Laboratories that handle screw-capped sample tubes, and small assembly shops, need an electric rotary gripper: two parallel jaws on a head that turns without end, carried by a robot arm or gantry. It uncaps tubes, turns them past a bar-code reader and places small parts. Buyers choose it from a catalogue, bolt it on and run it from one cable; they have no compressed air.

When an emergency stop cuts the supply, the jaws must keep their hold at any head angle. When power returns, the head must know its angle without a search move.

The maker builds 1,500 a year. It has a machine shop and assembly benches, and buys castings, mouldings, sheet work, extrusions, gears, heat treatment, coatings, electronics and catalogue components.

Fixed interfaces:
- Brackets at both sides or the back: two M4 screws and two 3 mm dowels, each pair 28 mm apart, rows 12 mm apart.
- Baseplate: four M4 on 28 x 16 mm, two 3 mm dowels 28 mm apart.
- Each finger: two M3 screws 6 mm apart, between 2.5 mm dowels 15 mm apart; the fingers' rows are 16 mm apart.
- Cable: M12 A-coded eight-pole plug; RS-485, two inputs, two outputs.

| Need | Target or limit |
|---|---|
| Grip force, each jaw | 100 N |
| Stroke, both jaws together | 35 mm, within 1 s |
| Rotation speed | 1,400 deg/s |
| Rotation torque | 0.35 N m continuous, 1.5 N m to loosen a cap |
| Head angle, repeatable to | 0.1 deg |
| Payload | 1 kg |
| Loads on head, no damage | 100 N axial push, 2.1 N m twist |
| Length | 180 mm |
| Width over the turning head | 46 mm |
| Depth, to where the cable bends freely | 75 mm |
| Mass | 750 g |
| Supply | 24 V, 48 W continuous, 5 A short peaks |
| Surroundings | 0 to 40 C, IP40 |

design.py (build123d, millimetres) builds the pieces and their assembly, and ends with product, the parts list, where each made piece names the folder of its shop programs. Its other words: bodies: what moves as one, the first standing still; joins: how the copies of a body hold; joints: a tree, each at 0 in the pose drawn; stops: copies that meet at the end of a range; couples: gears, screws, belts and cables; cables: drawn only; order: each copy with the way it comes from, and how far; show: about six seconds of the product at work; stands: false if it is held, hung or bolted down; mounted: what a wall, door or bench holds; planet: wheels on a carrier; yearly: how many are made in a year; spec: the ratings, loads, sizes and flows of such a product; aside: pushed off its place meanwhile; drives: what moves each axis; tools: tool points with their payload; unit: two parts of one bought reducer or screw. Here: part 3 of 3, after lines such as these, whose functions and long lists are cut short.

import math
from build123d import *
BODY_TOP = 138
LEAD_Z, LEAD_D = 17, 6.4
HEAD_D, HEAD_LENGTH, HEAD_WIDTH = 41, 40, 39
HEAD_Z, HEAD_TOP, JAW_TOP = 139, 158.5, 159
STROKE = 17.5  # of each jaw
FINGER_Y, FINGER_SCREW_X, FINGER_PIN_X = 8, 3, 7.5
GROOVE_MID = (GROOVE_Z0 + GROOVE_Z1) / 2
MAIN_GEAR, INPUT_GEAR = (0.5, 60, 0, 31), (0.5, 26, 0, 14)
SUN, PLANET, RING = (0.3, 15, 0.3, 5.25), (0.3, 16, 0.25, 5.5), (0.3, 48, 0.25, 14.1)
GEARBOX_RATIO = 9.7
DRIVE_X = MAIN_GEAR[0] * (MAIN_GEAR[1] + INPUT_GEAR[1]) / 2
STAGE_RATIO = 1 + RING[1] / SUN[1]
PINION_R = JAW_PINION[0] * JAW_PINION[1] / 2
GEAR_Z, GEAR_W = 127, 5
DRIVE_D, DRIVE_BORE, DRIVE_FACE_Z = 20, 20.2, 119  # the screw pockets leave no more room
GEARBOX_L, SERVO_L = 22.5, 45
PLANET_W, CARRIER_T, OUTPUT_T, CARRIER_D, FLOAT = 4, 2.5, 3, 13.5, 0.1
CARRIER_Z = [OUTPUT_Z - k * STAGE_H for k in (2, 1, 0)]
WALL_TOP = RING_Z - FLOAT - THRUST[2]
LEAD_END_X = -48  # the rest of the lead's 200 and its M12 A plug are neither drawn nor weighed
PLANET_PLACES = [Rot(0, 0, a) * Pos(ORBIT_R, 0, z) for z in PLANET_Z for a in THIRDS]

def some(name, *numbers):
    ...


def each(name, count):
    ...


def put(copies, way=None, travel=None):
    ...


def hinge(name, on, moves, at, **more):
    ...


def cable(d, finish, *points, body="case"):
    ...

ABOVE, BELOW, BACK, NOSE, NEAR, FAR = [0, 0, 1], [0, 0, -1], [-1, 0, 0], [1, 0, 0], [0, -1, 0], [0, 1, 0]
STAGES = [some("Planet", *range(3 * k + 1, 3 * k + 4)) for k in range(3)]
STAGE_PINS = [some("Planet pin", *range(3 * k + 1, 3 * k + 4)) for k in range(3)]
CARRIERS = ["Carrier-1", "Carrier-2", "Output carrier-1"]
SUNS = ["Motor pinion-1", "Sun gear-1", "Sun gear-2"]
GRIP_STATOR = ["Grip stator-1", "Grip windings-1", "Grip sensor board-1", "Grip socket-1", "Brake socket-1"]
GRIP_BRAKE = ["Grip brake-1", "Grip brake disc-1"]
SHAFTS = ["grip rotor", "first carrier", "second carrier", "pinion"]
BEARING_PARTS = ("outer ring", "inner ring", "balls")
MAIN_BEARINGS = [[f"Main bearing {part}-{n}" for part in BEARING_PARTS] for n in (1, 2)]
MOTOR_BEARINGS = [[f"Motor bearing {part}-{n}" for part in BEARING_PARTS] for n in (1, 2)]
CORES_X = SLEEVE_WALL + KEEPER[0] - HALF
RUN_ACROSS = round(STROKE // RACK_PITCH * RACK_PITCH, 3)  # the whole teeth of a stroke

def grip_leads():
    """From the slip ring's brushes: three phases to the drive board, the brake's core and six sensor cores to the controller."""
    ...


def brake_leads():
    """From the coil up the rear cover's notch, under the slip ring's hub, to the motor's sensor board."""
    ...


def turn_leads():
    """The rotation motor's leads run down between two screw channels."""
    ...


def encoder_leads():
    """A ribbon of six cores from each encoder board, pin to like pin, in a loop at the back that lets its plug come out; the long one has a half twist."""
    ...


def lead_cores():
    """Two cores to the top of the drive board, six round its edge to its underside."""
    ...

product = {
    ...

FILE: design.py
    "joints": [
        hinge("rotation", "case", "head", (0, 0, GEAR_Z)),
        {"name": "grip", "type": "slide", "on": "head", "moves": "far jaw", "at": [STROKE / 2, FINGER_Y, GROOVE_MID], "axis": BACK, "range": [0, STROKE]},
        {"name": "near jaw", "type": "slide", "on": "head", "moves": "near jaw", "at": [-STROKE / 2, -FINGER_Y, GROOVE_MID], "axis": NOSE, "range": [0, STROKE]},
        hinge("input gear", "case", "input gear", (DRIVE_X, 0, DRIVE_FACE_Z)),
        hinge("rotation rotor", "case", "rotation rotor", (DRIVE_X, 0, DRIVE_FACE_Z - GEARBOX_L)),
        hinge(SHAFTS[0], "head", SHAFTS[0], (0, 0, WALL_TOP), holds_by=GRIP_BRAKE),
        *[hinge(name, "head", name, (0, 0, z)) for name, z in zip(SHAFTS[1:], (CARRIER_Z[0], CARRIER_Z[1], BODY_TOP))],
        *[hinge(f"planet {n + 1}", SHAFTS[n // 3 + 1], f"planet {n + 1}", place.position + Vector(0, 0, PLANET_W / 2)) for n, place in enumerate(PLANET_PLACES)],
    ],
    "stops": [{"joint": joint, "at": at, "between": [jaw_, f"End plate-{n}"]} for joint, jaw_, plates in (("grip", "Jaw-1", (1, 2)), ("near jaw", "Jaw-2", (2, 1))) for at, n in zip((0, STROKE), plates)],
    "couples": [
        {"follows": "input gear", "drive": "rotation", "ratio": -MAIN_GEAR[1] / INPUT_GEAR[1], "between": ["Input gear-1", "Reducer housing-1"]},
        {"follows": "rotation rotor", "drive": "input gear", "ratio": GEARBOX_RATIO, "between": ["Rotation rotor-1", "Gearbox output-1"], "unit": True},
        {"follows": "pinion", "drive": "grip", "ratio": math.degrees(1 / PINION_R), "between": ["Jaw pinion-1", "Jaw-1"]},
        {"follows": "near jaw", "drive": "pinion", "ratio": math.radians(PINION_R), "between": ["Jaw-2", "Jaw pinion-1"]},
        *[{"follows": SHAFTS[k], "drive": SHAFTS[k + 1], "ratio": STAGE_RATIO, "between": [SUNS[k], STAGES[k][0]], "planet": True} for k in (2, 1, 0)],
        *[{"follows": f"planet {n + 1}", "drive": SHAFTS[n // 3 + 1], "ratio": -RING[1] / PLANET[1], "between": [f"Planet-{n + 1}", "Ring gear-1"], "planet": True} for n in range(9)],
    ],
    # Rotation: 22 mN m x 9.7 x 60/26 at 78%; the peak takes 2.7 A, which is 19 V on a hot winding.
    # Grip: 20 mN m x 74.1 at 45% (gears 75%, greased ways with fingers 20 long 60%) on a pitch radius of 3 is 111 N a jaw.
    # 100 N takes 0.54 A and 1.9 W; the controller limits it to 0.85 A, lowers that as the winding warms, and homes slowly at 0.2 A.
    "drives": [
        {"joint": "rotation", "by": ["Rotation stator-1", "Rotation rotor-1"], "rated": 0.35, "peak": 1.5, "speed": 1400, "brake": False},
        {"joint": "grip", "by": ["Grip stator-1", "Grip rotor-1"], "rated": 100, "peak": 150, "speed": 19.4, "brake": True},
    ],
    "tools": [{"on": "Head-1", "at": [0, 0, JAW_TOP], "payload_kg": 1}],
    # Rails. 24 V: from the M12 plug, 2 A rated, 5 A peak, through a slow 2 A fuse and a reverse-polarity FET to both bridges, the lamps and the brake.
    #   A flat clamp holds surges to 33 V; the controller reads the rail, and above 28 V brakes the motors in their own windings.
    #   3.3 V: step-down converter on the controller, behind a 0.25 A fuse, for processor, RS-485, encoders and Hall sensors.
    # Rotation motor (0.7 A, 2.9 A peak): bridge U1 (8 A), socket J2 (3 A), three leads of 0.25 mm2.
    # Grip motor (0.6 A, 0.85 A peak): bridge U2 (8 A), socket J3 (3 A), three leads of 0.25 mm2, slip ring and its plug (1 A).
    #   Its three Hall sensors and its thermistor turn with it: plug, slip ring and six cores to the controller's analogue inputs, on its seven-way socket J4.
    # Grip brake (24 V, 0.06 A): high-side switch Q5 and its freewheel diode on the controller, behind the 0.25 A fuse; way 1 of J4, the slip ring's
    #   tenth circuit, the motor's sensor board and a two-way plug; back by the slip ring's ground. It is lifted only while the motor has the load.
    # Encoders, 14 bits, a six-core ribbon each to the controller's SPI: one reads the head itself, the other commutates the rotation motor.
    #   Their six-way sockets, J2 and J3, have one pin-out, so swapped ribbons do no harm.
    # RS-485, two inputs and two outputs: six cores of the lead to the drive board, and up the short header to the controller.
    #   The inputs are divided and clamped; the outputs are low-side switches that bear a short circuit and a coil.
    # No fan or stop button: the cell's emergency stop cuts the 24 V, and the brake's springs keep the grip. The rotation has no brake.
    "cables": [
        cable(LEAD_D, "#2b2b2d rubber", ((CORES_X, 0, LEAD_Z), BACK), ((LEAD_END_X, 0, LEAD_Z), BACK)),
        *lead_cores(), *turn_leads(), *grip_leads(), *brake_leads(), *encoder_leads(),
    ],
    "order": [
        {"group": "motor shaft", "steps": [put("Motor shaft-1"), put(SUNS[0], ABOVE, 8)]},
        # The brake's plug goes ahead of it, out through the window. As the cover goes on, the shaft is turned until its flat finds the disc.
        {"group": "rear cover", "steps": [put("Rear cover-1"), put(MOTOR_BEARINGS[1], ABOVE, 6), put(GRIP_BRAKE, BELOW, 15), put("Neck cap-1", BELOW, 5), put("Encoder magnet-1", BELOW, 5)]},
        {"group": "magnet", "steps": [put("Magnet cup-1"), put("Encoder magnet-2", BELOW, 5)]},
        {"group": "grip motor", "steps": [
            put("Motor housing-1"), put(GRIP_STATOR, BELOW, 45), put(MOTOR_BEARINGS[0], ABOVE, 16), put("@motor shaft", ABOVE, 76),
            put("Grip rotor-1", BELOW, 62), put("Preload spring-1", BELOW, 26), put("@rear cover", BELOW, 24), put("Brake plug-1", BELOW, 4), put("Thrust washer-1", ABOVE, 12)]},
        *[{"group": f"carrier {k + 1}", "steps": [put(CARRIERS[k]), put(STAGE_PINS[k], BELOW, 5), *([put(SUNS[k + 1], ABOVE, 5)] if k < 2 else [])]} for k in range(3)],
        {"group": "turning stack", "steps": [
            put("Reducer housing-1"), put("Ring gear-1", BELOW, 24), put(each("Head dowel", 2), ABOVE, 6), put([f"Pinion bearing {part}-1" for part in BEARING_PARTS], ABOVE, 9), put("Jaw pinion-1", ABOVE, 15),
            *[step for k in (2, 1, 0) for step in (put(f"@carrier {k + 1}", BELOW, 24), put(STAGES[k], BELOW, 20))],
            put(MAIN_BEARINGS[0], BELOW, 16), put("@grip motor", BELOW, 12), put(MAIN_BEARINGS[1], ABOVE, 26)]},
        # The jaws go into the bare head one by one. Against their stops they stand opposite each other, and so they meet the pinion.
        {"group": "head", "steps": [
            put("Head-1"), put("Jaw-1", NOSE, 25), put("Jaw-2", BACK, 25),
            put("End plate-1", NOSE, 4), put(some("End plate screw", 1, 2), NOSE, 8), put("End plate-2", BACK, 4), put(some("End plate screw", 3, 4), BACK, 8)]},
        {"group": "rotation drive", "steps": [put(["Gearbox case-1", "Gearbox output-1", "Rotation stator-1", "Rotation rotor-1"]), put("@magnet", BELOW, 5)]},
        {"group": "bracket", "steps": [put("Bracket-1"), put("Torque pin-1", ABOVE, 5)]},
        *[{"group": f"encoder {n}", "steps": [put(f"Encoder board-{n}"), put(f"Signal socket-{n}", BELOW, 4), put(f"Signal plug-{n}", BACK, 5)]} for n in (1, 2)],
        {"group": "controller", "steps": [put("Controller board-1"), put(["Signal socket-4", "Feedback socket-1"], ABOVE, 4), put(["Signal socket-3", "Header receptacle-1", "Lead receptacle-1"], BELOW, 4)]},
        {"group": "drive board", "steps": [put("Drive board-1"), put(["Supply socket-1", "Stacking header-1", "Lead header-1", *each("Motor socket", 2)], ABOVE, 4), put("Signal socket-5", BELOW, 4)]},
        {"group": "base", "steps": [put("Base-1"), put(each("Lamp window", 2), NOSE, 10), put("Thermal pad-1", ABOVE, 18)]},
        put("Upper block-1"), put(each("Cover dowel", 2), ABOVE, 9), put(each("Pillar", 4), BELOW, 7),
        put("@rotation drive", BELOW, 86), put(each("Gearbox screw", 4), ABOVE, 24), put("Shaft seal-1", ABOVE, 15), put("Input gear-1", ABOVE, 13),
        put("End washer-1", ABOVE, 9), put("End screw-1", ABOVE, 14), put("@turning stack", ABOVE, 95),
        put("Wave washer-1", ABOVE, 24), put("Top cover-1", ABOVE, 26), put(each("Cover screw", 6), ABOVE, 10), put("@head", ABOVE, 22), put(some("Head screw", 2, 3), ABOVE, 26),
        {**put(some("Head screw", 1, 4), ABOVE, 26), "aside": {"Jaw-1": [-RUN_ACROSS, 0, 0], "Jaw-2": [RUN_ACROSS, 0, 0]}},
        put(["Slip ring rotor-1", "Slip ring plug-1", "Slip ring stator-1"], BELOW, 26), put("Set screw-1", BACK, 8), put("@bracket", BELOW, 8), put(each("Bracket screw", 2), BELOW, 8),
        put("@encoder 1", BELOW, 5), put("@encoder 2", BELOW, 5), put(each("Encoder screw", 4), BELOW, 8), put(each("Upper standoff", 3), BELOW, 8),
        put("@controller", BELOW, 5), put(each("Lower standoff", 3), BELOW, 8), put(some("Signal plug", 3, 4), BACK, 4), put("Feedback plug-1", NEAR, 4),
        put("@drive board", BELOW, 22), put(each("Board screw", 3), BELOW, 8), put(each("Motor plug", 2), ABOVE, 6), put("Sleeve-1", BELOW, 95),
        # The lead's plugs go into the drive board, which hangs clear below the sleeve; the base closes round the lead.
        put("Signal plug-5", BACK, 10), put("Supply plug-1", BACK, 14), put("Strain relief-1", BELOW, 8),
        put("@base", BELOW, 26), put([*each("Case screw", 4), *each("Short case screw", 2)], BELOW, 105),
    ],
    "show": [
        {"move": {"grip": STROKE}, "seconds": 0.9}, {"move": {"grip": 6}, "seconds": 0.6}, {"move": {"rotation": 720}, "seconds": 2},
        {"move": {"grip": 0}, "seconds": 0.5}, {"move": {"rotation": 90, "grip": STROKE}, "seconds": 1.4}, {"move": {"rotation": 0, "grip": 0}, "seconds": 0.9},
    ],
    "stands": False, "mounted": ["Upper block-1"],
    "spec": {"size": [None, HEAD_WIDTH, JAW_TOP], "grams": 650, "volts": 24, "watts": 48, "ip": 40,
             "work": [{"drive": "grip rotor", "by": "motor", "out": "grip", "travel": STROKE, "newtons": 200, "rated": 20}],  # 100 N on each of the two jaws
             "loads": [{"on": "Head-1", "newtons": 100, "way": BELOW, "at": [0, 0, HEAD_TOP]}, {"joint": "rotation", "newton_metres": 2.1}, {"joint": "grip", "newtons": 100}]},
}
